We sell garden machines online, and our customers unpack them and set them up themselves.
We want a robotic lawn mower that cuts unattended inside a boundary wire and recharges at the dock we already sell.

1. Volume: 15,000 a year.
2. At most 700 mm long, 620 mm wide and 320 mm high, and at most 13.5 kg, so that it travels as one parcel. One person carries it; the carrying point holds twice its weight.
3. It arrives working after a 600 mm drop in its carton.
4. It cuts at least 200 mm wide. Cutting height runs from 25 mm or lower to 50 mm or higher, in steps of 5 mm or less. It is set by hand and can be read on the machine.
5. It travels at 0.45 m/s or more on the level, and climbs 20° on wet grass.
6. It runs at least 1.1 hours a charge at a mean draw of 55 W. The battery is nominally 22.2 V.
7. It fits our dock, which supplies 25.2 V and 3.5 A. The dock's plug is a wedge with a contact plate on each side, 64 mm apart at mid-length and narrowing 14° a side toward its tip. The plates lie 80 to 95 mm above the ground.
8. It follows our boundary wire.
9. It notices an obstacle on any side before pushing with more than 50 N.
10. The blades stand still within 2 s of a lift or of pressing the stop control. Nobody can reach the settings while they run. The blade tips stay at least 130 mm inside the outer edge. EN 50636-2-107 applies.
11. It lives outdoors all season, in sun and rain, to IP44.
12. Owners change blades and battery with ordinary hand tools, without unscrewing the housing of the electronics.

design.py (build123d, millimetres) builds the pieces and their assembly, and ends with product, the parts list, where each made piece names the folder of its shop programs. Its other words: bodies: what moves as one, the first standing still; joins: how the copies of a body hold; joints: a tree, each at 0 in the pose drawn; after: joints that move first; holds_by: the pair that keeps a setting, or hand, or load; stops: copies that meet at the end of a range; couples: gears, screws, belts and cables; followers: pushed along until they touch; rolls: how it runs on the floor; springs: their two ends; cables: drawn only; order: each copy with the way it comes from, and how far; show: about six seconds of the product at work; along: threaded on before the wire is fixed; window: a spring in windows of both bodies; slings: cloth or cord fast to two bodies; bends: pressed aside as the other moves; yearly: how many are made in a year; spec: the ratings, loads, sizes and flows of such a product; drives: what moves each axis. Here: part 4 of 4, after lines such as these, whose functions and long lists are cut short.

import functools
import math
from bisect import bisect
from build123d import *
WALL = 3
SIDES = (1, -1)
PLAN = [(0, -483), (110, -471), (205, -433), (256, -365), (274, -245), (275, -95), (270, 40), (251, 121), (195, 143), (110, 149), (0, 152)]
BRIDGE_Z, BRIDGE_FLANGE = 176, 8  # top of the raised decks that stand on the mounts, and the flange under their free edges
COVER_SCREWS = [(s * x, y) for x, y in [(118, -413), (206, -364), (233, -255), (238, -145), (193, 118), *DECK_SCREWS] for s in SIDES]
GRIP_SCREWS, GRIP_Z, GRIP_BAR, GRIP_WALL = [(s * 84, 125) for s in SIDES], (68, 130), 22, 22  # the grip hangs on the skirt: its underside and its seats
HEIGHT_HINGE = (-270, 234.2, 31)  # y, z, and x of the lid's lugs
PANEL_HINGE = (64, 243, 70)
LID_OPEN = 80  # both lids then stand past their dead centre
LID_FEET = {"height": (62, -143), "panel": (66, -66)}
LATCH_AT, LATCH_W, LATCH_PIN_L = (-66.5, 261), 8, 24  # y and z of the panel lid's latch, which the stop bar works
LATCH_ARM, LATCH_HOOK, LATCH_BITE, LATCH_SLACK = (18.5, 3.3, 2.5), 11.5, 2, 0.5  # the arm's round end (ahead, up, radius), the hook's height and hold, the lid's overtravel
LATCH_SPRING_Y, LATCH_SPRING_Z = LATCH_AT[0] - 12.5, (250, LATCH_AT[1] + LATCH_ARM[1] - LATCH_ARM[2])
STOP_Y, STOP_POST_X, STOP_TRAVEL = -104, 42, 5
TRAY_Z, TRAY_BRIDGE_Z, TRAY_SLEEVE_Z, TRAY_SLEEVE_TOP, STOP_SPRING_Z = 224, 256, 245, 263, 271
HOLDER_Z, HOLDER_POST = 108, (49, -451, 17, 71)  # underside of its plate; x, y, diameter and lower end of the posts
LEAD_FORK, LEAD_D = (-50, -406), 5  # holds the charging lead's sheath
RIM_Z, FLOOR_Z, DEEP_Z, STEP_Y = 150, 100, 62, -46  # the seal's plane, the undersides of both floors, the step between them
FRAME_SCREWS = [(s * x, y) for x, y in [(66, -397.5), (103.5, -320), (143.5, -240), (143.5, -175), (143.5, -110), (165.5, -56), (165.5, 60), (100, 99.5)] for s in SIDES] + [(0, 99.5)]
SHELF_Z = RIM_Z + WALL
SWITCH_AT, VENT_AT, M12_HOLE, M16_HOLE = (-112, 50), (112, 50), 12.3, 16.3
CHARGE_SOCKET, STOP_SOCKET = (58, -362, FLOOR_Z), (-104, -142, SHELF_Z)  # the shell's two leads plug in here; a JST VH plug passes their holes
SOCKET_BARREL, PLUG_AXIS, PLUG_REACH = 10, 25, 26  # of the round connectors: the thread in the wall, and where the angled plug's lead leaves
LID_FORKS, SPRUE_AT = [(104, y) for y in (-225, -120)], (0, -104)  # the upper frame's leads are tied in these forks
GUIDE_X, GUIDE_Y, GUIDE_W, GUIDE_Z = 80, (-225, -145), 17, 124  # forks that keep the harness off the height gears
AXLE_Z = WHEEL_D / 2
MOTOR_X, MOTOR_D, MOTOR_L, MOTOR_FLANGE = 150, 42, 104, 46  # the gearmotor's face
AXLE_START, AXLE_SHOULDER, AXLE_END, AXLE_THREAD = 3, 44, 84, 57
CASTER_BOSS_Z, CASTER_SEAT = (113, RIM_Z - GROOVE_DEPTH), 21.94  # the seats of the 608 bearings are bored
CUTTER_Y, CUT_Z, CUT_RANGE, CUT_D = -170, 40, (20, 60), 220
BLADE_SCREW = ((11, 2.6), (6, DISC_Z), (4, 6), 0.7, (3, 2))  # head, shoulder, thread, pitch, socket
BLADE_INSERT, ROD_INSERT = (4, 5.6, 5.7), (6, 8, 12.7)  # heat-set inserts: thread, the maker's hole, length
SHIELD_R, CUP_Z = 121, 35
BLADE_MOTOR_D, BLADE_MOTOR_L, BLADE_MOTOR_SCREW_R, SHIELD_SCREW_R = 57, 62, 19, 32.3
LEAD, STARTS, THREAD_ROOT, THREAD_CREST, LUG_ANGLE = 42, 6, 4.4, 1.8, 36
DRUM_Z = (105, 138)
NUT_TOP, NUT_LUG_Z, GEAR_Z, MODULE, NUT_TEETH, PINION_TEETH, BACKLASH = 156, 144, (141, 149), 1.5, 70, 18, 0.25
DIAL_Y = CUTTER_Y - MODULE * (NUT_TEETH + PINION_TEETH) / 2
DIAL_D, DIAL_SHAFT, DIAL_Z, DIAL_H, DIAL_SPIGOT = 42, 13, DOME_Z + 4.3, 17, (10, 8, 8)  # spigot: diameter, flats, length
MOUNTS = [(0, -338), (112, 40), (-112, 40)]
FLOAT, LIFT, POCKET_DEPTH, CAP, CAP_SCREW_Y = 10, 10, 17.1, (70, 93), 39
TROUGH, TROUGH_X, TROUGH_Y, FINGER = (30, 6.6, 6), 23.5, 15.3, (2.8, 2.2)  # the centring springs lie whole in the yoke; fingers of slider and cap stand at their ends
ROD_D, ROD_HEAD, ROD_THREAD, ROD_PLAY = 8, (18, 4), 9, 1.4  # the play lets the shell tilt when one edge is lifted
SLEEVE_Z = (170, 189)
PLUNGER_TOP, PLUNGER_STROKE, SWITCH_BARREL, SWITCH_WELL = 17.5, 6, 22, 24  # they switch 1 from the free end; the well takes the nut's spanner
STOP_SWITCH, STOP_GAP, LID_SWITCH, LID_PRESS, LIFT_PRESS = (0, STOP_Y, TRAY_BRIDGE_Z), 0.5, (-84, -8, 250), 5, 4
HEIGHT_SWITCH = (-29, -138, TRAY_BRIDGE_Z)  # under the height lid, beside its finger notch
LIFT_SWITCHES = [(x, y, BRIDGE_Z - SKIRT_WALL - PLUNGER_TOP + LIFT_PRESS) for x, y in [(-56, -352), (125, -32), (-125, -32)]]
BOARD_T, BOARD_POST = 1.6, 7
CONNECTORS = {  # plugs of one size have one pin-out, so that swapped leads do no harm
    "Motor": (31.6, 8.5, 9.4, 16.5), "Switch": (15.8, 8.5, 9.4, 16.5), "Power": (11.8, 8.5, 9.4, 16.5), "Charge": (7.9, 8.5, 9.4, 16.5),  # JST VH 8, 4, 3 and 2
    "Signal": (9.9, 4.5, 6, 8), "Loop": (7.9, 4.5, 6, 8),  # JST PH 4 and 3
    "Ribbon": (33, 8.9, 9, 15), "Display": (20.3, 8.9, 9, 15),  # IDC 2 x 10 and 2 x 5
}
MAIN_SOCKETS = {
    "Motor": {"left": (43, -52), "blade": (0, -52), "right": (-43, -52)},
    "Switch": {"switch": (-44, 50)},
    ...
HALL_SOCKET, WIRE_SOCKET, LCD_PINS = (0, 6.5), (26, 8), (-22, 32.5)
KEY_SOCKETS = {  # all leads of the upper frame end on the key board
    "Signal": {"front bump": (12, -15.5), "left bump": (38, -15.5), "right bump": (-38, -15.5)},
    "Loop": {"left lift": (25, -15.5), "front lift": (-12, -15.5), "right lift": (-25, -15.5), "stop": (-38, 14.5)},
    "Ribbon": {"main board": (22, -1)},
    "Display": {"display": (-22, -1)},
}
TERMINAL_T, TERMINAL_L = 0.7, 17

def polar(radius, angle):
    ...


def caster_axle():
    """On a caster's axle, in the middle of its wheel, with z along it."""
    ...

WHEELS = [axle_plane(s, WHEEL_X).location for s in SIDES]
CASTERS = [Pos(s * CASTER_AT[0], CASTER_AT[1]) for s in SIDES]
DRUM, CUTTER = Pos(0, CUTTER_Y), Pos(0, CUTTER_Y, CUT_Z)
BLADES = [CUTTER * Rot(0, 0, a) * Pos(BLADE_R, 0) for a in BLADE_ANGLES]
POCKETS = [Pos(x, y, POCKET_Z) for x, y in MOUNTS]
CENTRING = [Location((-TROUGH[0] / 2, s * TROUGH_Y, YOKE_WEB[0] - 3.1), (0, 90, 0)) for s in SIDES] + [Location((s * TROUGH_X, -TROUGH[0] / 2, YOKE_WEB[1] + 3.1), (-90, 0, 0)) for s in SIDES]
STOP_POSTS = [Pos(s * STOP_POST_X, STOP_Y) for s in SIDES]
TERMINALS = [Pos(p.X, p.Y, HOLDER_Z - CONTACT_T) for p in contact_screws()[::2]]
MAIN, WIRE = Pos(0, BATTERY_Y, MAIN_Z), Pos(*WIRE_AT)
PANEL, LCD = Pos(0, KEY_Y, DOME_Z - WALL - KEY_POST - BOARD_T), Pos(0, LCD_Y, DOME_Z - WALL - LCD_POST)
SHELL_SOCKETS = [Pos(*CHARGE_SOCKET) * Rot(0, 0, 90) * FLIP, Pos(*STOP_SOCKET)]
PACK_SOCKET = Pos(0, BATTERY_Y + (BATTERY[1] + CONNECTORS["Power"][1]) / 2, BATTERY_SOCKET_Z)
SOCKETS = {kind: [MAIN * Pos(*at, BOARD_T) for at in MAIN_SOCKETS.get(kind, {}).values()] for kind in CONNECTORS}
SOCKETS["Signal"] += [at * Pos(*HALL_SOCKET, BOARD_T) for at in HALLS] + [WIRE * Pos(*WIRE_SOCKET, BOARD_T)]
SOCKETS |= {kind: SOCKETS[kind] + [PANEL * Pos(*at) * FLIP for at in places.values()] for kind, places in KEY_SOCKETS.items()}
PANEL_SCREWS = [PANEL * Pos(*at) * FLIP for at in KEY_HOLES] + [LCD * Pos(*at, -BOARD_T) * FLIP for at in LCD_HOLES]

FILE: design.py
# ---------------------------------------------------------------- the product


def copies(name, numbers):
    """The names of so many copies, or of those with these numbers."""
    return [f"{name}-{n}" for n in (range(1, numbers + 1) if isinstance(numbers, int) else numbers)]


def share(name, k, each=1):
    """The copies that belong to side or mount number k."""
    return copies(name, range(k * each + 1, (k + 1) * each + 1))


def spot(place, x=0, y=0, z=0):
    return [round(v, 2) for v in (place * Pos(x, y, z)).position]


def made(material, finish, *names, **more):
    return {name: {"folder": name.lower().replace(" ", "_"), "material": material, "finish": finish, **more} for name in names}


def bought(what, *names, **more):
    return {name: {"bought": what, **more} for name in names}


def thread(male, d, pitch, start, end):
    return {"male": male, "d": d, "pitch": pitch, "from": list(start), "to": list(end)}


def put(names, way, travel, **more):
    return {"put": [names] if isinstance(names, str) else names, "from": list(way), "travel": travel, **more}


def group(name, first, *steps):
    return {"group": name, "steps": [{"put": [first]}, *steps]}


def lead(d, finish, *corners, bodies=("frame", "frame"), fixed_from=1):
    """A cable through these corners, each rounded to over three diameters; from corner fixed_from on, it lies on the second body."""
    points = [Vector(p) for p in corners]
    ways = [(b - a).normalized() for a, b in zip(points, points[1:])]
    through = [(0, points[0], ways[0])]
    for k, (point, before, after) in enumerate(zip(points[1:], ways, ways[1:]), 1):
        cut = 3.3 * d * math.tan(math.radians(before.get_angle(after) / 2))
        through += [(k, point - before * cut, before), (k, point + after * cut, after)]
    through.append((len(ways), points[-1], ways[-1]))
    return {"d": d, "finish": finish, "through": [[bodies[k >= fixed_from], [round(v, 2) for v in p], [round(v, 3) for v in way]] for k, p, way in through]}


def cores(count, *corners, body="frame"):
    """Single cores side by side, at the pitch of a signal plug."""
    leads = []
    for n, colour in enumerate(("red", "black", "white", "yellow")[:count]):
        k = n - (count - 1) / 2
        leads.append(lead(1.2, f"{colour} rubber", *[(x + 2 * k, y, z + 1.3 * k * (0 < i < len(corners) - 1)) for i, (x, y, z) in enumerate(corners)], bodies=(body, body)))
    return leads


def into_main(kind, name, height):
    """The last two corners of a cable: over its plug on the main board, and the plug's top."""
    x, y, z = spot(MAIN, *MAIN_SOCKETS[kind][name], BOARD_T + CONNECTORS[kind][3])
    return (x, y, height), (x, y, z)


def into_panel(kind, name, height):
    """The last two corners of a lead: under its plug on the key board, and the plug's end."""
    x, y, z = spot(PANEL, *KEY_SOCKETS[kind][name], -CONNECTORS[kind][3])
    return (x, y, height), (x, y, z)


def out_of(kind, number, height):
    """The first two corners of a cable: the top of that plug, and straight on from it."""
    x, y, z = spot(SOCKETS[kind][number], z=CONNECTORS[kind][3])
    return (x, y, z), (x, y, height)


def under_switch(at, height):
    """The first two corners of a plunger switch's leads."""
    return (*at[:2], at[2] - SWITCH_BARREL), (*at[:2], height)

ABOVE, BELOW = (0, 0, 1), (0, 0, -1)
HANDS = list(enumerate(zip(("left", "right"), SIDES)))
HALL_PLUG = len(MAIN_SOCKETS["Signal"])  # the plugs on the sensor boards follow those on the main board
PLUNGER_SWITCH = "sealed plunger switch M12 x 1.5, sprung, stroke 6, 2 N, changeover, 0.1 A 30 V, IP67"
CASTER_BEARING = "sealed ball bearing with an extended inner ring, 2RS: bore 8, outside 22, outer ring 7 wide, inner ring 10 wide"
LID_SLACK = round(math.degrees(LATCH_SLACK / (PANEL_HINGE[0] - LID_FEET["panel"][1])), 2)
LID_WAY = [(LID_FORKS[0][0], -250), (LID_FORKS[0][0], -105), (67, -60)]  # of the front leads, under the shelf
SHEATH_END = (LEAD_FORK[0] + 10, LEAD_FORK[1], HOLDER_Z - LEAD_D / 2 - 0.3)
DIAL_TURN = 360 * (CUT_RANGE[1] - CUT_Z) / LEAD * NUT_TEETH / PINION_TEETH
LIFT_SPRINGS = ["Lift spring-1", *copies("Rear lift spring", 2)]
SOCKET_BOARDS = {
    "Motor": ["Main board-1"] * 3,
    **{kind: ["Main board-1"] for kind in ("Switch", "Power", "Charge")},
    "Signal": ["Main board-1"] * HALL_PLUG + copies("Hall board", 3) + ["Wire board-1"] + ["Key board-1"] * len(KEY_SOCKETS["Signal"]),
    "Loop": ["Key board-1"] * len(KEY_SOCKETS["Loop"]),
    "Ribbon": ["Main board-1", "Key board-1"],
    "Display": ["Key board-1"],
}


def connectors(board_name):
    return [f"{kind} {half}-{n}" for kind, boards in SOCKET_BOARDS.items() for n, b in enumerate(boards, 1) if b == board_name for half in ("socket", "plug")]


def drive_steps(k, hand, s):
    out, inward = (s, 0, 0), (-s, 0, 0)
    rings = [copies(f"Axle bearing {ring}", [2 * k + n]) for n in (1, 2) for ring in ("outer", "inner")]
    return [
        group(f"{hand} axle", *share("Axle", k), put(rings[2] + rings[3], inward, 35), put(share("Axle spacer", k), inward, 25)),
        group(
            f"{hand} drive", *share("Motor flange", k),
            put(rings[0] + rings[1], inward, 25), put(f"@{hand} axle", out, 45), put(share("Circlip", k), inward, 15), put(share("Axle seal", k), out, 55),
            put(share("Gearmotor", k) + share("Gearmotor shaft", k), inward, 15), put(share("Gearmotor screw", k, 4), inward, 15), put(share("Motor gasket", k), inward, 125),
        ),
        put(f"@{hand} drive", out, 125),
        put(share("Flange screw", k, 4), out, 15),
    ]


def wheel_steps(k, hand, s):
    out = (s, 0, 0)
    rings = [[f"Caster bearing {ring}-{2 * k + n}" for ring in ("outer", "inner")] for n in (1, 2)]
    return [
        put(share("Drive disc", k), out, 45),
        group(f"{hand} rear wheel", *share("Wheel", k), {"put": share("Tread", k), "in_place": "poured"}),  # moulded on
        put(f"@{hand} rear wheel", out, 50), put(share("Wheel washer", k), out, 30), put(share("Wheel nut", k), out, 30),
        group(f"{hand} front wheel", *share("Caster wheel", k), put(rings[0], (-1, 0, 0), 12), put(share("Long spacer", k), (1, 0, 0), 28), put(rings[1], (1, 0, 0), 12)),
        group(
            f"{hand} caster", *share("Caster fork", k),
            put(share("Caster stem", k), BELOW, 120), put(f"@{hand} front wheel", BELOW, 60),
            put(share("Caster bolt", k), (1, 0, 0), 58), put(share("Caster nut", k), (-1, 0, 0), 12),
        ),
        put(f"@{hand} caster", BELOW, 45), put(share("E-clip", k), (-1, 0, 0), 14),
    ]


def mount_steps(k):
    n, springs = k + 1, share("Centring spring", k, 4)
    return [
        group(f"slider {n}", f"Slider-{n}", put(f"Bump magnet-{n}", BELOW, 5), put(f"Rod insert-{n}", ABOVE, 15)),
        group(f"yoke {n}", f"Yoke-{n}", put(springs[:2], BELOW, 12), put(springs[2:], ABOVE, 12)),
        put(f"@slider {n}", ABOVE, 20), put(f"@yoke {n}", ABOVE, 35), put(f"Mount gasket-{n}", ABOVE, 20),
        put(f"Mount cap-{n}", ABOVE, 25), put(share("Cap screw", k, 2), ABOVE, 15), put(f"Mount boot-{n}", ABOVE, 15), put(f"Boot clamp-{n}", ABOVE, 15),
    ]


def board_steps(name, way):
    return group(name.lower(), name, put(connectors(name), way, 20))


product = {
    "name": "Robotic lawn mower",
    "yearly": 15000,
    "pieces": {
        **made("PP", "#56595e plastic", "Skirt"),
        **made("ASA", "#e4e4e0 plastic", "Top cover"),
        **made("ABS", "#a4a6a8 paint", "Badge"),
        **made("ASA", "#232426 plastic", "Height lid", "Panel lid"),
        **made("ASA", "#d2202a plastic", "Stop button"),
        **made("PC-ABS", "black plastic", "Console", "Lower frame", "Upper frame", "Battery cover", "Retainer", "Mount cap", "Stop keeper"),
        **made("ABS", "#e07818 plastic", "Dial"),
        **made("PA6-GF30", "black plastic", "Grip", "Contact holder", "Motor flange", "Caster fork", "Motor cup", "Blade disc"),
        **made("PBT-GF30", "dark grey plastic", "Drum", "Slider"),
        **made("acetal (POM)", "white plastic", "Ring nut", "Yoke"),
        **made("acetal (POM)", "black plastic", "Lid latch"),
        **made("PA6", "#d8d2bc plastic", "Pinion"),
        **made("PP-GF30", "#303234 plastic", "Wheel", "Caster wheel", "Shield"),
        **made("TPE", "black rubber", "Tread"),
        **made("rubber EPDM", "black rubber", "Bellows", "Mount boot"),
        **made("foam", "black rubber", "Frame seal", "Motor gasket", "Battery gasket", "Mount gasket", "Battery pad"),  # closed-cell EPDM sponge, drawn at its free thickness
        **made("PC", "clear", "Display pane", "Height gauge"),
        **made("PET", "dark grey plastic", "Key film", flexible=True),
        **made("phosphor bronze", "nickel", "Contact"),
        **made("stainless spring steel 301", "stainless steel", "Detent leaf", flexible=True),
        **made("stainless steel 420", "stainless steel", "Blade"),
        **made("stainless steel 303", "stainless steel", "Axle", threads=[thread(True, 16, 2, (0, 0, AXLE_END), (0, 0, AXLE_THREAD))]),
        **made("sintered stainless steel", "stainless steel", "Drive disc"),
        **made("aluminium 6061-T6", "aluminium", "Disc hub"),
        **made("bolt steel 23MnB4", "zinc steel", "Caster stem"),
        **made("cold-heading steel C10C", "zinc steel", "Mount rod", threads=[thread(True, 6, 1, (0, 0, -1), (0, 0, -ROD_THREAD))]),
        **made("cold-heading steel C10C", "zinc steel", "Blade screw", threads=[thread(True, 4, 0.7, (0, 0, -0.7), (0, 0, -BLADE_SCREW[2][1]))]),
        **made("stainless steel 304", "stainless steel", "Centring spring", "Lift spring", "Rear lift spring", "Stop spring", "Latch spring"),
        **made("FR4", "green", "Main board", "Key board", "Wire board", "Hall board"),
        **bought("TAPPING 4.2x13", *[f"{n} screw" for n in ("Frame", "Grip", "Battery", "Flange", "Drum", "Retainer", "Dial", "Cap", "Holder", "Cover", "Console", "Stop")]),
        **bought("TAPPING 2.9x9.5", *[f"{n} screw" for n in ("Leaf", "Board", "Panel", "Contact", "Badge")]),
        **bought("TAPPING 2.9x13", "Gearmotor screw", "Shield screw"),
        **bought("ISO7045 M4x10", "Blade motor screw", "Disc screw"),
        **bought("ISO4026 M4x6", "Set screw"),
        **bought("ISO4017 M8x55", "Caster bolt"),
        **bought("ISO7040 M8", "Caster nut"),
        **bought("ISO7040 M16", "Wheel nut"),  # 12 N m, which the hub bears for good
        **bought("hex lock nut M12x1.5, 15 across flats, 2.8 high", "Lock nut", "Switch nut", material="brass", finish="nickel", grams=2.3, threads=[thread(False, 12, 1.5, (0, 0, 0), (0, 0, 2.8))]),
        **bought("hex lock nut M16x1.5, 19 across flats, 4 high", "Socket nut", material="brass", finish="nickel", grams=3.8, threads=[thread(False, 16, 1.5, (0, 0, 0), (0, 0, 4))]),
        **bought("ISO7089 M16", "Wheel washer"),
        **bought("grooved pin ISO 8741 3 x 12, stainless", "Hinge pin", material="stainless steel 303", finish="stainless steel", grams=0.7),  # drawn without its grooves
        **bought("grooved pin ISO 8742 3 x 24, stainless", "Latch pin", material="stainless steel 303", finish="stainless steel", grams=1.3),
        **bought("DIN6799 7", "E-clip"),
        **bought("heat-set threaded bush M4, 5.7 long, knurl 6.3, for a hole of 5.6", "Blade insert", material="brass", finish="brass", grams=0.7, threads=[thread(False, 4, 0.7, (0, 0, 0), (0, 0, -BLADE_INSERT[2]))]),
        **bought("heat-set threaded bush M6, 12.7 long, knurl 8.7, for a hole of 8", "Rod insert", material="brass", finish="brass", grams=2.9, threads=[thread(False, 6, 1, (0, 0, 0), (0, 0, -ROD_INSERT[2]))]),
        **bought("MAGNET 8x3", "Bump magnet", "Lid magnet", "Catch magnet"),
        **bought("ORING 13x2", "Dial O-ring"),
        **bought("spring wire clamp for rubber boots, 57 inside, wire 1.5, stainless", "Boot clamp", material="stainless steel 304", finish="stainless steel", grams=2.6, flexible=True),
        **bought("round panel socket M12, 4 ways, 4 A each, IP67, body M16 x 1.5, with leads", "Shell socket", material="PA6", finish="black plastic", grams=9,
                 threads=[thread(True, 16, 1.5, (0, 0, 0), (0, 0, -SOCKET_BARREL)), thread(False, 12, 1, (0, 0, 10), (0, 0, 2))]),
        **bought("angled round plug M12 with a coupling screw, 4 ways, 4 A each, IP67, moulded on its lead", "Shell plug", material="PA6", finish="black plastic", grams=12, threads=[thread(True, 12, 1, (0, 0, 10), (0, 0, 3))]),
        **bought("bonded seal M4, 4.9 x 8.6 x 1, nitrile", "Screw seal", material="steel", finish="zinc steel", grams=0.3),
        **bought("sealed ball bearing 6003-2RS, 17 x 35 x 10", "Axle bearing outer", material="steel", finish="steel", grams=27),
        **bought("sealed ball bearing 6003-2RS, 17 x 35 x 10", "Axle bearing inner", material="steel", finish="steel", grams=12),
        **bought("sealed ball bearing 608-2RS, 8 x 22 x 7", "Stem bearing outer", material="steel", finish="steel", grams=8.5),
        **bought("sealed ball bearing 608-2RS, 8 x 22 x 7", "Stem bearing inner", material="steel", finish="steel", grams=3.5),
        **bought(CASTER_BEARING, "Caster bearing outer", material="steel", finish="steel", grams=8.5),
        **bought(CASTER_BEARING, "Caster bearing inner", material="steel", finish="steel", grams=5),
        **bought("round spacer M8 x 20, bore 8.2, outside 12, zinc steel", "Stem spacer", material="mild steel", finish="zinc steel", grams=9.5),
        **bought("round spacer M8 x 18, bore 8.2, outside 12, zinc steel", "Long spacer", material="mild steel", finish="zinc steel", grams=8.5),
        **bought("ground spacer ring, bore 17.1, outside 22, 3 wide", "Axle spacer", material="steel", finish="steel", grams=3.5),
        **bought("shaft circlip DIN 471 17 x 1, groove 16.2 x 1.1", "Circlip", material="spring steel", finish="blackened spring steel", grams=0.8, flexible=True),
        **bought("rotary shaft seal 20 x 35 x 7, type A, nbr", "Axle seal", material="rubber", finish="black rubber", grams=10),
        **bought("rotary shaft seal 8 x 22 x 7, type A, nbr", "Spindle seal", material="rubber", finish="black rubber", grams=5),
        **bought("membrane vent plug M12 x 1.5, IP67", "Vent", material="PA6", finish="black plastic", grams=3, threads=[thread(True, 12, 1.5, (0, 0, 0), (0, 0, -10))]),
        **bought("uninsulated ring lug for M3, long barrel, 1 mm2", "Ring terminal", material="copper", finish="tin", grams=0.6),
        **bought("sealed round rocker switch, hole 20, on-off, 10 A 250 V, IP65", "Main switch", material="PA6", finish="black plastic", grams=4),
        **bought("sealed round rocker switch, hole 20, on-off, 10 A 250 V, IP65", "Main switch rocker", material="PC", finish="black plastic", grams=2),
        **bought(PLUNGER_SWITCH, "Stop switch", "Lid switch", "Lift switch", material="PA6", finish="black plastic", grams=7, threads=[thread(True, 12, 1.5, (0, 0, 0), (0, 0, -SWITCH_BARREL))]),
        **bought(PLUNGER_SWITCH, "Stop plunger", "Lid plunger", "Lift plunger", material="acetal (POM)", finish="black plastic", grams=1),
        **bought("graphic LCD module 12864, 128 x 64 dots, 93 x 70, 5 V", "Display", material="glass", finish="#38584a plastic", grams=69),
        **bought("lithium-ion battery pack 22.2 V 3.6 Ah, 12 cells 18650, with protection board, fuse and thermistor", "Battery", material="ABS", finish="#2a4a8a plastic", grams=700),
        **bought("brushless planetary gear motor 42 mm, 24 V 25 W, 77:1, 46 rpm, 3.5 N m, with Hall sensors", "Gearmotor", material="steel", finish="zinc steel", grams=780),
        **bought("brushless planetary gear motor 42 mm, 24 V 25 W, 77:1, 46 rpm, 3.5 N m, with Hall sensors", "Gearmotor shaft", material="steel", finish="steel", grams=25),
        **bought("brushless motor 57 mm, 24 V 56 W, 2500 rpm, 0.2 N m, with Hall sensors", "Blade motor", material="steel", finish="black paint", grams=520,
                 threads=[thread(False, 4, 0.7, (*polar(BLADE_MOTOR_SCREW_R, a), 0), (*polar(BLADE_MOTOR_SCREW_R, a), 9)) for a in range(45, 360, 90)]),
        **bought("brushless motor 57 mm, 24 V 56 W, 2500 rpm, 0.2 N m, with Hall sensors", "Blade motor rotor", material="steel", finish="steel", grams=180),
        **bought("JST VH connector, 8 ways, 10 A", "Motor socket", "Motor plug", material="PA6", finish="white plastic", grams=2.5),
        **bought("JST VH connector, 4 ways, 10 A", "Switch socket", "Switch plug", material="PA6", finish="white plastic", grams=1.3),
        **bought("JST VH connector, 3 ways, 10 A", "Power socket", "Power plug", "Battery socket", "Battery plug", material="PA6", finish="white plastic", grams=1),
        **bought("JST VH connector, 2 ways, 10 A", "Charge socket", "Charge plug", material="PA6", finish="white plastic", grams=0.7),
        **bought("JST PH connector, 4 ways, 2 A", "Signal socket", "Signal plug", material="PA6", finish="white plastic", grams=0.3),
        **bought("JST PH connector, 3 ways, 2 A", "Loop socket", "Loop plug", material="PA6", finish="white plastic", grams=0.2),
        **bought("IDC box header and plug, 2 x 10 ways, 1 A", "Ribbon socket", "Ribbon plug", material="PBT-GF30", finish="dark grey plastic", grams=2),
        **bought("IDC box header and plug, 2 x 5 ways, 1 A", "Display socket", "Display plug", material="PBT-GF30", finish="dark grey plastic", grams=1.2),
    },
    "bodies": {
        "frame": ["Lower frame-1"],
        **{f"{hand} wheel": [*[c for n in ("Gearmotor shaft", "Axle", "Axle spacer", "Circlip", "Drive disc", "Wheel", "Tread", "Wheel washer", "Wheel nut") for c in share(n, k)], *share("Axle bearing inner", k, 2)] for k, (hand, _) in HANDS},
        **{f"{hand} fork": [c for n, each in (("Caster fork", 1), ("Caster stem", 1), ("E-clip", 1), ("Caster bolt", 1), ("Caster nut", 1), ("Stem spacer", 1), ("Long spacer", 1), ("Stem bearing inner", 2), ("Caster bearing inner", 2)) for c in share(n, k, each)] for k, (hand, _) in HANDS},
        **{f"{hand} caster": share("Caster wheel", k) + share("Caster bearing outer", k, 2) for k, (hand, _) in HANDS},
        "dial": ["Pinion-1", "Dial-1", "Dial screw-1"],
        "ring nut": ["Ring nut-1"],
        "cutter": ["Motor cup-1", "Spindle seal-1", "Blade motor-1", "Shield-1", *copies("Screw seal", 4), *copies("Blade motor screw", 4), *copies("Shield screw", 4)],
        "disc": ["Blade motor rotor-1", "Disc hub-1", "Set screw-1", "Blade disc-1", *copies("Disc screw", 3), *copies("Blade insert", 3), *copies("Blade screw", 3)],
        **{f"blade {n}": [f"Blade-{n}"] for n in (1, 2, 3)},
        "yokes": copies("Yoke", 3),
        "sliders": [c for n in ("Slider", "Bump magnet", "Rod insert", "Mount rod") for c in copies(n, 3)],
        "shell": [
            "Skirt-1", "Top cover-1", "Console-1", "Badge-1", "Contact holder-1", "Grip-1", "Catch magnet-1", "Stop switch-1", *copies("Lid switch", 2), *copies("Switch nut", (4, 5, 6)),
            *[c for n, count in (("Holder screw", 2), ("Grip screw", 2), ("Contact", 2), ("Ring terminal", 2), ("Contact screw", 4), ("Cover screw", len(COVER_SCREWS)), ("Console screw", 8), ("Badge screw", 2)) for c in copies(n, count)],
        ],
        "height lid": ["Height lid-1", "Lid magnet-1", *share("Hinge pin", 0, 2)],
        "panel lid": ["Panel lid-1", *share("Hinge pin", 1, 2)],
        "lid latch": ["Lid latch-1", "Latch pin-1"],
        "stop button": ["Stop button-1", "Stop keeper-1", *copies("Stop screw", 2)],
        "stop plunger": ["Stop plunger-1"],
        "lid plunger": ["Lid plunger-1"],
        "height plunger": ["Lid plunger-2"],
        **{f"lift plunger {n}": [f"Lift plunger-{n}"] for n in (1, 2, 3)},
        "rocker": ["Main switch rocker-1"],
    },
    "joins": [
        *[[f"Axle bearing outer-{n + 1}", f"Motor flange-{n // 2 + 1}", "press"] for n in range(4)],
        *[[f"Axle bearing inner-{n + 1}", f"Axle-{n // 2 + 1}", "press"] for n in range(4)],
        *[[f"Stem bearing outer-{n + 1}", "Lower frame-1", "press"] for n in range(4)],
        *[[f"Caster bearing outer-{n + 1}", f"Caster wheel-{n // 2 + 1}", "press"] for n in range(4)],
        *[[f"{a}-{n}", f"{b}-{n}", how] for a, b, how in (("Axle seal", "Motor flange", "press"), ("Tread", "Wheel", "overmould"), ("Caster stem", "Caster fork", "press"), ("Circlip", "Axle", "snap"), ("E-clip", "Caster stem", "snap")) for n in (1, 2)],
        *[[f"Rod insert-{n}", f"Slider-{n}", "press"] for n in (1, 2, 3)],  # knurled inserts, melted in
        *[[name, "Blade disc-1", "press"] for name in copies("Blade insert", 3)],
        *[[f"Bump magnet-{n}", f"Slider-{n}", "glue"] for n in (1, 2, 3)],  # north pole down
        *[[f"Mount boot-{n}", f"{name}-{n}", how] for name, how in (("Mount cap", "press"), ("Boot clamp", "clamp")) for n in (1, 2, 3)],
        ["Lid magnet-1", "Height lid-1", "glue"],
        ["Catch magnet-1", "Console-1", "glue"],
        ["Latch pin-1", "Lid latch-1", "press"],
        *[[f"Hinge pin-{n}", lid, "press"] for n, lid in enumerate(["Height lid-1"] * 2 + ["Panel lid-1"] * 2, 1)],
        *[[f"{kind} socket-{n}", name, "solder"] for kind, boards in SOCKET_BOARDS.items() for n, name in enumerate(boards, 1)],
        *[[pad, "Battery-1", "glue"] for pad in copies("Battery pad", 2)],
        ["Spindle seal-1", "Motor cup-1", "press"],
        ["Battery socket-1", "Battery-1", "glue"],  # the pack comes with its socket
        ["Main switch-1", "Lower frame-1", "snap"],
        *[[name, "Upper frame-1", "glue"] for name in ("Display pane-1", "Height gauge-1")],
        *[["Key film-1", name, "glue"] for name in ("Upper frame-1", "Display pane-1")],
    ],
    "joints": [
        *[{"name": f"{hand} wheel", "type": "hinge", "on": "frame", "moves": f"{hand} wheel", "at": spot(WHEELS[k]), "axis": [1, 0, 0]} for k, (hand, _) in HANDS],
        *[{"name": f"{hand} swivel", "type": "hinge", "on": "frame", "moves": f"{hand} fork", "at": spot(CASTERS[k], z=CASTER_BOSS_Z[0]), "axis": ABOVE} for k, (hand, _) in HANDS],
        *[{"name": f"{hand} caster", "type": "hinge", "on": f"{hand} fork", "moves": f"{hand} caster", "at": spot(CASTERS[k] * caster_axle()), "axis": [1, 0, 0]} for k, (hand, _) in HANDS],
        {"name": "dial", "type": "hinge", "on": "frame", "moves": "dial", "at": [0, DIAL_Y, DIAL_Z], "axis": ABOVE, "range": [-round(DIAL_TURN, 1), round(DIAL_TURN, 1)]},
        {"name": "ring nut", "type": "hinge", "on": "frame", "moves": "ring nut", "at": spot(DRUM, z=GEAR_Z[0]), "axis": ABOVE, "holds_by": ["Detent leaf-1", "Ring nut-1"]},
        {"name": "cutting height", "type": "slide", "on": "frame", "moves": "cutter", "at": spot(DRUM, z=DRUM_Z[1]), "axis": ABOVE, "range": [z - CUT_Z for z in CUT_RANGE]},
        {"name": "spindle", "type": "hinge", "on": "cutter", "moves": "disc", "at": spot(CUTTER, z=CUP_Z), "axis": ABOVE},
        *[{"name": f"blade {n}", "type": "hinge", "on": "disc", "moves": f"blade {n}", "at": spot(at), "axis": ABOVE} for n, at in enumerate(BLADES, 1)],
        {"name": "bump", "type": "slide", "on": "frame", "moves": "yokes", "at": spot(POCKETS[0]), "axis": [0, 1, 0], "range": [-FLOAT, FLOAT]},
        {"name": "side bump", "type": "slide", "on": "yokes", "moves": "sliders", "at": spot(POCKETS[0]), "axis": [1, 0, 0], "range": [-FLOAT, FLOAT]},
        {"name": "lift", "type": "slide", "on": "sliders", "moves": "shell", "at": [*MOUNTS[0], BRIDGE_Z], "axis": ABOVE, "range": [0, LIFT]},
        {"name": "height lid", "type": "hinge", "on": "shell", "moves": "height lid", "at": [0, *HEIGHT_HINGE[:2]], "axis": [1, 0, 0], "range": [0, LID_OPEN], "holds_by": "hand"},
        # The stop bar frees the panel lid, and the lid switch's plunger lifts its edge by 10 for a finger
        {"name": "panel lid", "type": "hinge", "on": "shell", "moves": "panel lid", "at": [0, *PANEL_HINGE[:2]], "axis": [-1, 0, 0], "range": [-LID_SLACK, LID_OPEN], "after": {"stop": STOP_TRAVEL}, "holds_by": ["Lid latch-1", "Panel lid-1"]},
        {"name": "lid latch", "type": "hinge", "on": "shell", "moves": "lid latch", "at": [0, *LATCH_AT], "axis": [1, 0, 0], "range": [0, 16]},
        {"name": "stop", "type": "slide", "on": "shell", "moves": "stop button", "at": [0, STOP_Y, TRAY_BRIDGE_Z], "axis": BELOW, "range": [0, STOP_TRAVEL]},
        {"name": "stop switch", "type": "slide", "on": "shell", "moves": "stop plunger", "at": STOP_SWITCH, "axis": ABOVE, "range": [-PLUNGER_STROKE, 0]},
        {"name": "lid switch", "type": "slide", "on": "shell", "moves": "lid plunger", "at": LID_SWITCH, "axis": ABOVE, "range": [LID_PRESS - PLUNGER_STROKE, LID_PRESS]},
        {"name": "height switch", "type": "slide", "on": "shell", "moves": "height plunger", "at": HEIGHT_SWITCH, "axis": ABOVE, "range": [LID_PRESS - PLUNGER_STROKE, LID_PRESS]},
        *[{"name": f"lift switch {n}", "type": "slide", "on": "frame", "moves": f"lift plunger {n}", "at": at, "axis": ABOVE, "range": [LIFT_PRESS - PLUNGER_STROKE, LIFT_PRESS]} for n, at in enumerate(LIFT_SWITCHES, 1)],
        {"name": "main switch", "type": "hinge", "on": "frame", "moves": "rocker", "at": [*SWITCH_AT, DEEP_Z], "axis": [1, 0, 0], "range": [0, 20], "holds_by": ["Main switch-1", "Main switch rocker-1"]},
    ],
    "stops": [
        {"joint": "cutting height", "at": CUT_RANGE[0] - CUT_Z, "between": ["Motor cup-1", "Ring nut-1"]},
        {"joint": "cutting height", "at": CUT_RANGE[1] - CUT_Z, "between": ["Shield-1", "Lower frame-1"]},
        *[{"joint": joint, "at": s * FLOAT, "between": pair} for joint, pair in (("bump", ["Yoke-1", "Upper frame-1"]), ("side bump", ["Slider-1", "Yoke-1"])) for s in SIDES],
        {"joint": "lift", "at": 0, "between": ["Skirt-1", "Slider-1"]},
        {"joint": "lift", "at": LIFT, "between": ["Skirt-1", "Mount rod-1"]},
        *[{"joint": "height lid", "at": at, "between": ["Height lid-1", "Console-1"]} for at in (0, LID_OPEN)],
        *[{"joint": "panel lid", "at": at, "between": ["Panel lid-1", "Console-1"]} for at in (-LID_SLACK, LID_OPEN)],
        {"joint": "stop", "at": 0, "between": ["Stop keeper-1", "Console-1"]},
        {"joint": "stop", "at": STOP_TRAVEL, "between": ["Stop button-1", "Console-1"]},
    ],
    "couples": [
        {"follows": "ring nut", "drive": "dial", "ratio": -PINION_TEETH / NUT_TEETH, "between": ["Ring nut-1", "Pinion-1"]},
        {"follows": "cutting height", "drive": "ring nut", "ratio": -LEAD / 360, "between": ["Motor cup-1", "Ring nut-1"], "starts": STARTS},
    ],
    "followers": [
        {"joint": "stop switch", "between": ["Stop plunger-1", "Stop button-1"], "toward": 1},
        {"joint": "lid latch", "between": ["Lid latch-1", "Stop button-1"], "toward": -1},
        {"joint": "lid switch", "between": ["Lid plunger-1", "Panel lid-1"], "toward": 1},
        {"joint": "height switch", "between": ["Lid plunger-2", "Height lid-1"], "toward": 1},
        *[{"joint": f"lift switch {n}", "between": [f"Lift plunger-{n}", "Skirt-1"], "toward": 1} for n in (1, 2, 3)],
    ],
    "bends": [["Detent leaf-1", "Ring nut-1"]],
    "slings": [["Bellows-1", "frame", "cutter"], *[[boot, "frame", "sliders"] for boot in copies("Mount boot", 3)]],  # rubber that folds, and is never taut
    "springs": [
        *[
            {"copy": f"Centring spring-{4 * m + n + 1}", "from": ["yokes", spot(at * place)], "to": ["sliders" if n < 2 else "frame", spot(at * place, z=TROUGH[0])], "window": True}
            for m, at in enumerate(POCKETS) for n, place in enumerate(CENTRING)
        ],
        *[{"copy": name, "from": ["shell", [x, y, BRIDGE_Z]], "to": ["sliders", [x, y, SLEEVE_Z[1] + LIFT]]} for name, (x, y) in zip(LIFT_SPRINGS, MOUNTS)],
        *[{"copy": f"Stop spring-{n}", "from": ["shell", spot(at, z=TRAY_BRIDGE_Z)], "to": ["stop button", spot(at, z=STOP_SPRING_Z)]} for n, at in enumerate(STOP_POSTS, 1)],
        {"copy": "Latch spring-1", "from": ["shell", [0, LATCH_SPRING_Y, LATCH_SPRING_Z[0]]], "to": ["lid latch", [0, LATCH_SPRING_Y, LATCH_SPRING_Z[1]]]},
    ],
    "rolls": {"along": [0, -1, 0], "wheels": [[f"{hand} {joint}", f"{name}-{k + 1}"] for joint, name in (("wheel", "Tread"), ("caster", "Caster wheel")) for k, (hand, _) in HANDS]},
    "drives": [
        *[{"joint": f"{hand} wheel", "by": share("Gearmotor", k) + share("Gearmotor shaft", k), "rated": 3.5, "peak": 7, "speed": 276} for k, (hand, _) in HANDS],
        {"joint": "spindle", "by": ["Blade motor-1", "Blade motor rotor-1"], "rated": 0.2, "peak": 0.4, "speed": 15000},
    ],
    # Rails, all on the main board:
    #   22.2 V, 10 A fuse: from the battery through the main switch; with that off, no motor runs, on the dock or off it.
    #   25.2 V, 3.5 A: from the dock's charger through a 5 A fuse, a transistor that the processor shuts, a diode and a shunt, to the battery's side of the switch.
    #   12 V, 0.1 A: linear regulator, for the three motor controllers.
    #   5 V, 1 A: step-down converter, for the display, the buzzer and the motors' Hall sensors. Battery and dock each feed it through a diode, so that a flat pack is charged too.
    #   3.3 V, 0.3 A: linear regulator, for the processor, the safety loop, the tilt sensor and the sensor boards.
    # Each motor has one cable with its phases and Hall sensors, a commutating controller, a transistor bridge and a shunt.
    # The controller holds the current to 3 A at a wheel and 5.6 A at the blade; the processor reads the current, through an amplifier on the shunt, and a fault line.
    # The safety loop runs through the three lift switches, both lid switches and the stop switch, at 0.3 mA; a broken lead counts as open.
    # It opens after 1.5 of the bar's 5 mm, and after 3 of the shell's 10 at any lift switch.
    # Within 2 ms that clears a flip-flop, which turns the drives off and then shorts all motors' windings without the processor, and holds so until the loop is shut and the start key is pressed.
    # Only after a lift of under 0.5 s that comes with a bump does the processor set the flip-flop again by itself, and back away.
    # The loop passes the stop and lid switches first, and the processor also reads it behind them: if it was open there, the blades wait for the start key.
    # All leads of the upper frame end on the key board; one ribbon with a folded loop joins it to the main board, and is plugged in before the frame is lowered.
    # The battery's lead has a loop, so that the pack comes out below and is unplugged there. The shell's two leads unplug outside the tub.
    # The sheathed cables (battery 3 cores, main switch 2, motors 8, shell 2 and 4) and the ribbons are each drawn as one strand
    "cables": [
        lead(4, "red rubber", spot(PACK_SOCKET, z=CONNECTORS["Power"][3]), spot(PACK_SOCKET)[:2] + [120], (24, 77, 120), (24, 77, 78), (-40, 77, 78), (-40, 77, 174), *into_main("Power", "battery", 174)),
        lead(4, "red rubber", (*SWITCH_AT, DEEP_Z + 22), (*SWITCH_AT, 99), (-67.5, 46, 99), (-67.5, 46, 173), *into_main("Switch", "switch", 173)),
        *[lead(5, "black rubber", (s * 51, -MOTOR_D / 2 + 1, AXLE_Z), (s * 51, -74, AXLE_Z), (s * 43, -74, 176), *into_main("Motor", hand, 176)) for _, (hand, s) in HANDS],
        lead(5, "black rubber", spot(CUTTER, 18, 0, CUP_Z + WALL + BLADE_MOTOR_L - 4), (18, CUTTER_Y, 205), (40, -100, 205), (0, -75, 180), *into_main("Motor", "blade", 180), bodies=("cutter", "frame")),
        *cores(4, *out_of("Signal", HALL_PLUG + 3, 133), (GUIDE_X, -255, 133), (GUIDE_X, -120, 133), (55, -102, 133), (55, -88, 166), (55, 0, 166), *into_main("Signal", "wire", 166)),
        *[
            lead(2, colour, spot(SHELL_SOCKETS[0], 0, s, -SOCKET_BARREL), spot(SHELL_SOCKETS[0], 0, s)[:2] + [126], (GUIDE_X + s, -315, 126), (GUIDE_X + s, -110, 126), (61 + s, -84, 126), (61 + s, -70, 173), (61 + s, 30, 173), *into_main("Charge", "dock", 173))
            for s, colour in ((1.1, "red rubber"), (-1.1, "black rubber"))
        ],
        *cores(3, *out_of("Signal", HALL_PLUG, 110), (70, -331.5, 110), (70, -300, 145), *[(x, y, 145) for x, y in LID_WAY], (67, -60, 188), (67, 10, 188), *into_panel("Signal", "front bump", 188)),
        *cores(2, *under_switch(LIFT_SWITCHES[0], 130), (-56, -286, 141), (76, -286, 141), *[(x, y, 141) for x, y in LID_WAY], (67, -60, 184), (67, 6, 184), *into_panel("Loop", "front lift", 184)),
        *[core for k, (hand, s) in HANDS for core in cores(3, *out_of("Signal", HALL_PLUG + 1 + k, 110), (s * 66.5, 36, 110), (s * 66.5, 36, 187), *into_panel("Signal", f"{hand} bump", 187))],
        *[core for k, (hand, s) in HANDS for core in cores(2, *under_switch(LIFT_SWITCHES[k + 1], 130), (s * 67, -32, 130), (s * 67, -32, 181), *into_panel("Loop", f"{hand} lift", 181))],
        *cores(2, spot(SHELL_SOCKETS[1], z=-SOCKET_BARREL), (*STOP_SOCKET[:2], 136), (-104, -105, 136), (-67, -70, 136), (-67, -70, 190), (-67, 40, 190), *into_panel("Loop", "stop", 190)),
        lead(1.2, "grey rubber", *out_of("Ribbon", 1, 181), (22, -62, 181), (22, -62, 170), *into_main("Ribbon", "panel", 170)),
        lead(1.2, "grey rubber", *out_of("Display", 0, 178), spot(LCD, *LCD_PINS)[:2] + [178], spot(LCD, *LCD_PINS, -BOARD_T)),
        lead(LEAD_D, "black rubber", spot(SHELL_SOCKETS[0], 0, -PLUG_REACH, PLUG_AXIS), (-48, CHARGE_SOCKET[1], FLOOR_Z - PLUG_AXIS), (-80, -385, 84), (-80, *SHEATH_END[1:]), SHEATH_END, bodies=("frame", "shell"), fixed_from=2),
        *[
            lead(2, colour, (SHEATH_END[0], SHEATH_END[1] + s, SHEATH_END[2]), (spot(at)[0], SHEATH_END[1] + s, SHEATH_END[2]), spot(at, 0, TERMINAL_L, -2), bodies=("shell", "shell"))
            for at, s, colour in zip(TERMINALS, (1.1, -1.1), ("red rubber", "black rubber"))
        ],
        lead(4, "black rubber", spot(SHELL_SOCKETS[1], 0, -PLUG_REACH, PLUG_AXIS), (STOP_SOCKET[0], -205, SHELF_Z + PLUG_AXIS), (-88, -205, 212), (-88, -60, 212), *under_switch(LID_SWITCH, 212)[::-1], bodies=("frame", "shell"), fixed_from=3),
        *cores(2, *under_switch(STOP_SWITCH, 227), (-66, -76, 227), (-78, -62, 217.5), (-80, -30, 217.5), *under_switch(LID_SWITCH, 217.5)[::-1], body="shell"),
        *cores(2, *under_switch(HEIGHT_SWITCH, 227), (0, STOP_Y - 3, 227), (0, STOP_Y - 3, STOP_SWITCH[2] - SWITCH_BARREL), body="shell"),
    ],
    "order": [
        {"put": ["Lower frame-1"]},
        put(copies("Stem bearing outer", (1, 3)) + copies("Stem bearing inner", (1, 3)), BELOW, 12), put(copies("Stem spacer", 2), ABOVE, 32),
        put(copies("Stem bearing outer", (2, 4)) + copies("Stem bearing inner", (2, 4)), ABOVE, 12),
        put(["Main switch-1", "Main switch rocker-1"], BELOW, 25), put(["Vent-1", "Shell socket-1"], BELOW, 15), put(["Lock nut-1", "Socket nut-1"], ABOVE, 95),
        *[step for k, (hand, s) in HANDS for step in drive_steps(k, hand, s)],
        put("Bellows-1", ABOVE, 80), put("Drum-1", ABOVE, 50), put(copies("Drum screw", 4), ABOVE, 42),
        group(
            "cutter unit", "Motor cup-1",
            put("Spindle seal-1", BELOW, 10), put(["Blade motor-1", "Blade motor rotor-1"], ABOVE, 135), put(copies("Screw seal", 4), BELOW, 40), put(copies("Blade motor screw", 4), BELOW, 42),
            put("Disc hub-1", BELOW, 20), put("Set screw-1", (1, 0, 0), 15), put("Ring nut-1", BELOW, 115, lead=LEAD, at=spot(DRUM)),
        ),
        put("@cutter unit", ABOVE, 110), put("Pinion-1", ABOVE, 40),
        group("detent", "Retainer-1", put("Detent leaf-1", ABOVE, 12), put(copies("Leaf screw", 2), ABOVE, 12)),
        put("@detent", ABOVE, 85), put(copies("Retainer screw", 3), ABOVE, 15),
        put("Shield-1", BELOW, 50), put(copies("Shield screw", 4), BELOW, 45),
        group("disc", "Blade disc-1", put(copies("Blade insert", 3), BELOW, 10), put(copies("Blade", 3), BELOW, 5), put(copies("Blade screw", 3), BELOW, 10)),
        put("@disc", BELOW, 20), put(copies("Disc screw", 3), BELOW, 20),
        board_steps("Main board-1", ABOVE), put("@main board-1", ABOVE, 20),
        board_steps("Wire board-1", ABOVE), put("@wire board-1", ABOVE, 42), put(copies("Board screw", 6), ABOVE, 45),
        *[board_steps(name, BELOW) for name in (*copies("Hall board", 3), "Key board-1")],
        group(
            "lid", "Upper frame-1",
            *[put([f"Lift switch-{n}", f"Lift plunger-{n}"], ABOVE, 25) for n in (1, 2, 3)], put("Shell socket-2", ABOVE, 15), put([*copies("Switch nut", 3), "Socket nut-2"], BELOW, 25),
            *[put(f"@hall board-{n}", BELOW, 20) for n in (1, 2, 3)], put(copies("Board screw", range(7, 13)), BELOW, 20),
            put("Display-1", BELOW, 65), put("@key board-1", BELOW, 60), put(copies("Panel screw", len(PANEL_SCREWS)), BELOW, 65),
            put("Display pane-1", ABOVE, 5), put("Key film-1", ABOVE, 5), put("Height gauge-1", ABOVE, 8),
        ),
        put("Frame seal-1", ABOVE, 85), put("@lid", ABOVE, 115), put(copies("Frame screw", len(FRAME_SCREWS)), ABOVE, 15),
        put("Dial O-ring-1", ABOVE, 15), put("Dial-1", ABOVE, 12), put("Dial screw-1", ABOVE, 22),
        group("battery", "Battery-1", put("Battery pad-1", BELOW, 5), put("Battery pad-2", ABOVE, 5), put(["Battery socket-1", "Battery plug-1"], (0, 1, 0), 10)),
        put("@battery", BELOW, 70), put("Battery gasket-1", BELOW, 10), put("Battery cover-1", BELOW, 10), put(copies("Battery screw", 4), BELOW, 15),
        *[step for k in range(len(MOUNTS)) for step in mount_steps(k)],
        *[step for k, (hand, s) in HANDS for step in wheel_steps(k, hand, s)],
        group("contacts", "Contact holder-1", put(copies("Contact", 2), BELOW, 40), put(copies("Ring terminal", 2), BELOW, 40), put(copies("Contact screw", 4), BELOW, 48)),
        group("bumper", "Skirt-1", put("@contacts", BELOW, 85), put(copies("Holder screw", 2), BELOW, 90), put("Grip-1", BELOW, 80), put(copies("Grip screw", 2), BELOW, 80)),
        put("@bumper", ABOVE, 215), put(LIFT_SPRINGS, ABOVE, 32), put(copies("Mount rod", 3), ABOVE, 48),
        put("Shell plug-1", BELOW, 15), put("Shell plug-2", ABOVE, 15),
        group("height hatch", "Height lid-1", put("Lid magnet-1", BELOW, 5)),
        group(
            "hatches", "Console-1",
            *[put([f"{name} switch-{n}", f"{name} plunger-{n}"], ABOVE, 25) for name, n in (("Stop", 1), ("Lid", 1), ("Lid", 2))], put(copies("Switch nut", (4, 5, 6)), BELOW, 35),
            put(["Catch magnet-1", "Latch spring-1", *copies("Stop spring", 2)], ABOVE, 20), put("Lid latch-1", ABOVE, 20), {"put": ["Latch pin-1"], "path": [[LATCH_PIN_L + 2, 0, 0], [0, 0, 20]]},
            put("@height hatch", ABOVE, 40), {"put": ["Panel lid-1"], "path": [[0, LATCH_BITE + 0.2, 0], [0, 0, 40]]},
            *[put(copies("Hinge pin", (k + 1, k + 3)), (s, 0, 0), 70) for k, (_, s) in HANDS],
            put("Stop button-1", ABOVE, 60), put("Stop keeper-1", BELOW, 30), put(copies("Stop screw", 2), BELOW, 40),
            put("Badge-1", ABOVE, 40), put(copies("Badge screw", 2), BELOW, 15),
        ),
        group("top", "Top cover-1", put("@hatches", BELOW, 150), put(copies("Console screw", 8), BELOW, 95)),
        put("@top", ABOVE, 100), put(copies("Cover screw", len(COVER_SCREWS)), BELOW, 45),
    ],
    "show": [
        {"move": {"height lid": LID_OPEN - 2}, "seconds": 0.6},
        {"move": {"dial": -400}, "seconds": 0.8},
        {"move": {"height lid": 0}, "seconds": 0.5},
        {"move": {"roll": 500, "spindle": 1800}, "seconds": 1.6, "steady": True},
        {"move": {"bump": 8, "spindle": 2100}, "seconds": 0.3},
        {"move": {"bump": 0, "left swivel": 180, "right swivel": 180, "roll": 250, "spindle": 3200}, "seconds": 1.2},
        {"move": {"stop": STOP_TRAVEL, "spindle": 3600}, "seconds": 0.4},
        {"move": {"panel lid": 4}, "seconds": 0.2},
        {"move": {"stop": 0, "panel lid": LID_OPEN - 2}, "seconds": 0.7},
    ],
    "spec": {
        "size": [635, 550, 287], "grams": 11900, "volts": 22.2, "watts": 55, "run_hours": 1.1,
        "ip": 44,
        "work": [{"drive": "dial", "by": "finger", "out": "cutting height", "travel": CUT_RANGE[1] - CUT_RANGE[0], "newtons": 40}],  # the cutter's weight and the bellows
        "loads": [
            {"on": "Grip-1", "newtons": 240, "way": ABOVE, "at": [0, GRIP_SCREWS[0][1], GRIP_Z[0]]},  # twice the mower's weight
            {"on": "Skirt-1", "newtons": 130, "way": [0, 1, 0], "at": [PLAN[1][0], PLAN[1][1] + 3, 85]},  # both wheels at their peak torque
            {"joint": "stop", "newtons": 100},  # a slap of the hand
            {"joint": "dial", "newton_metres": 2},  # fingers, against either end
        ],
    },
}
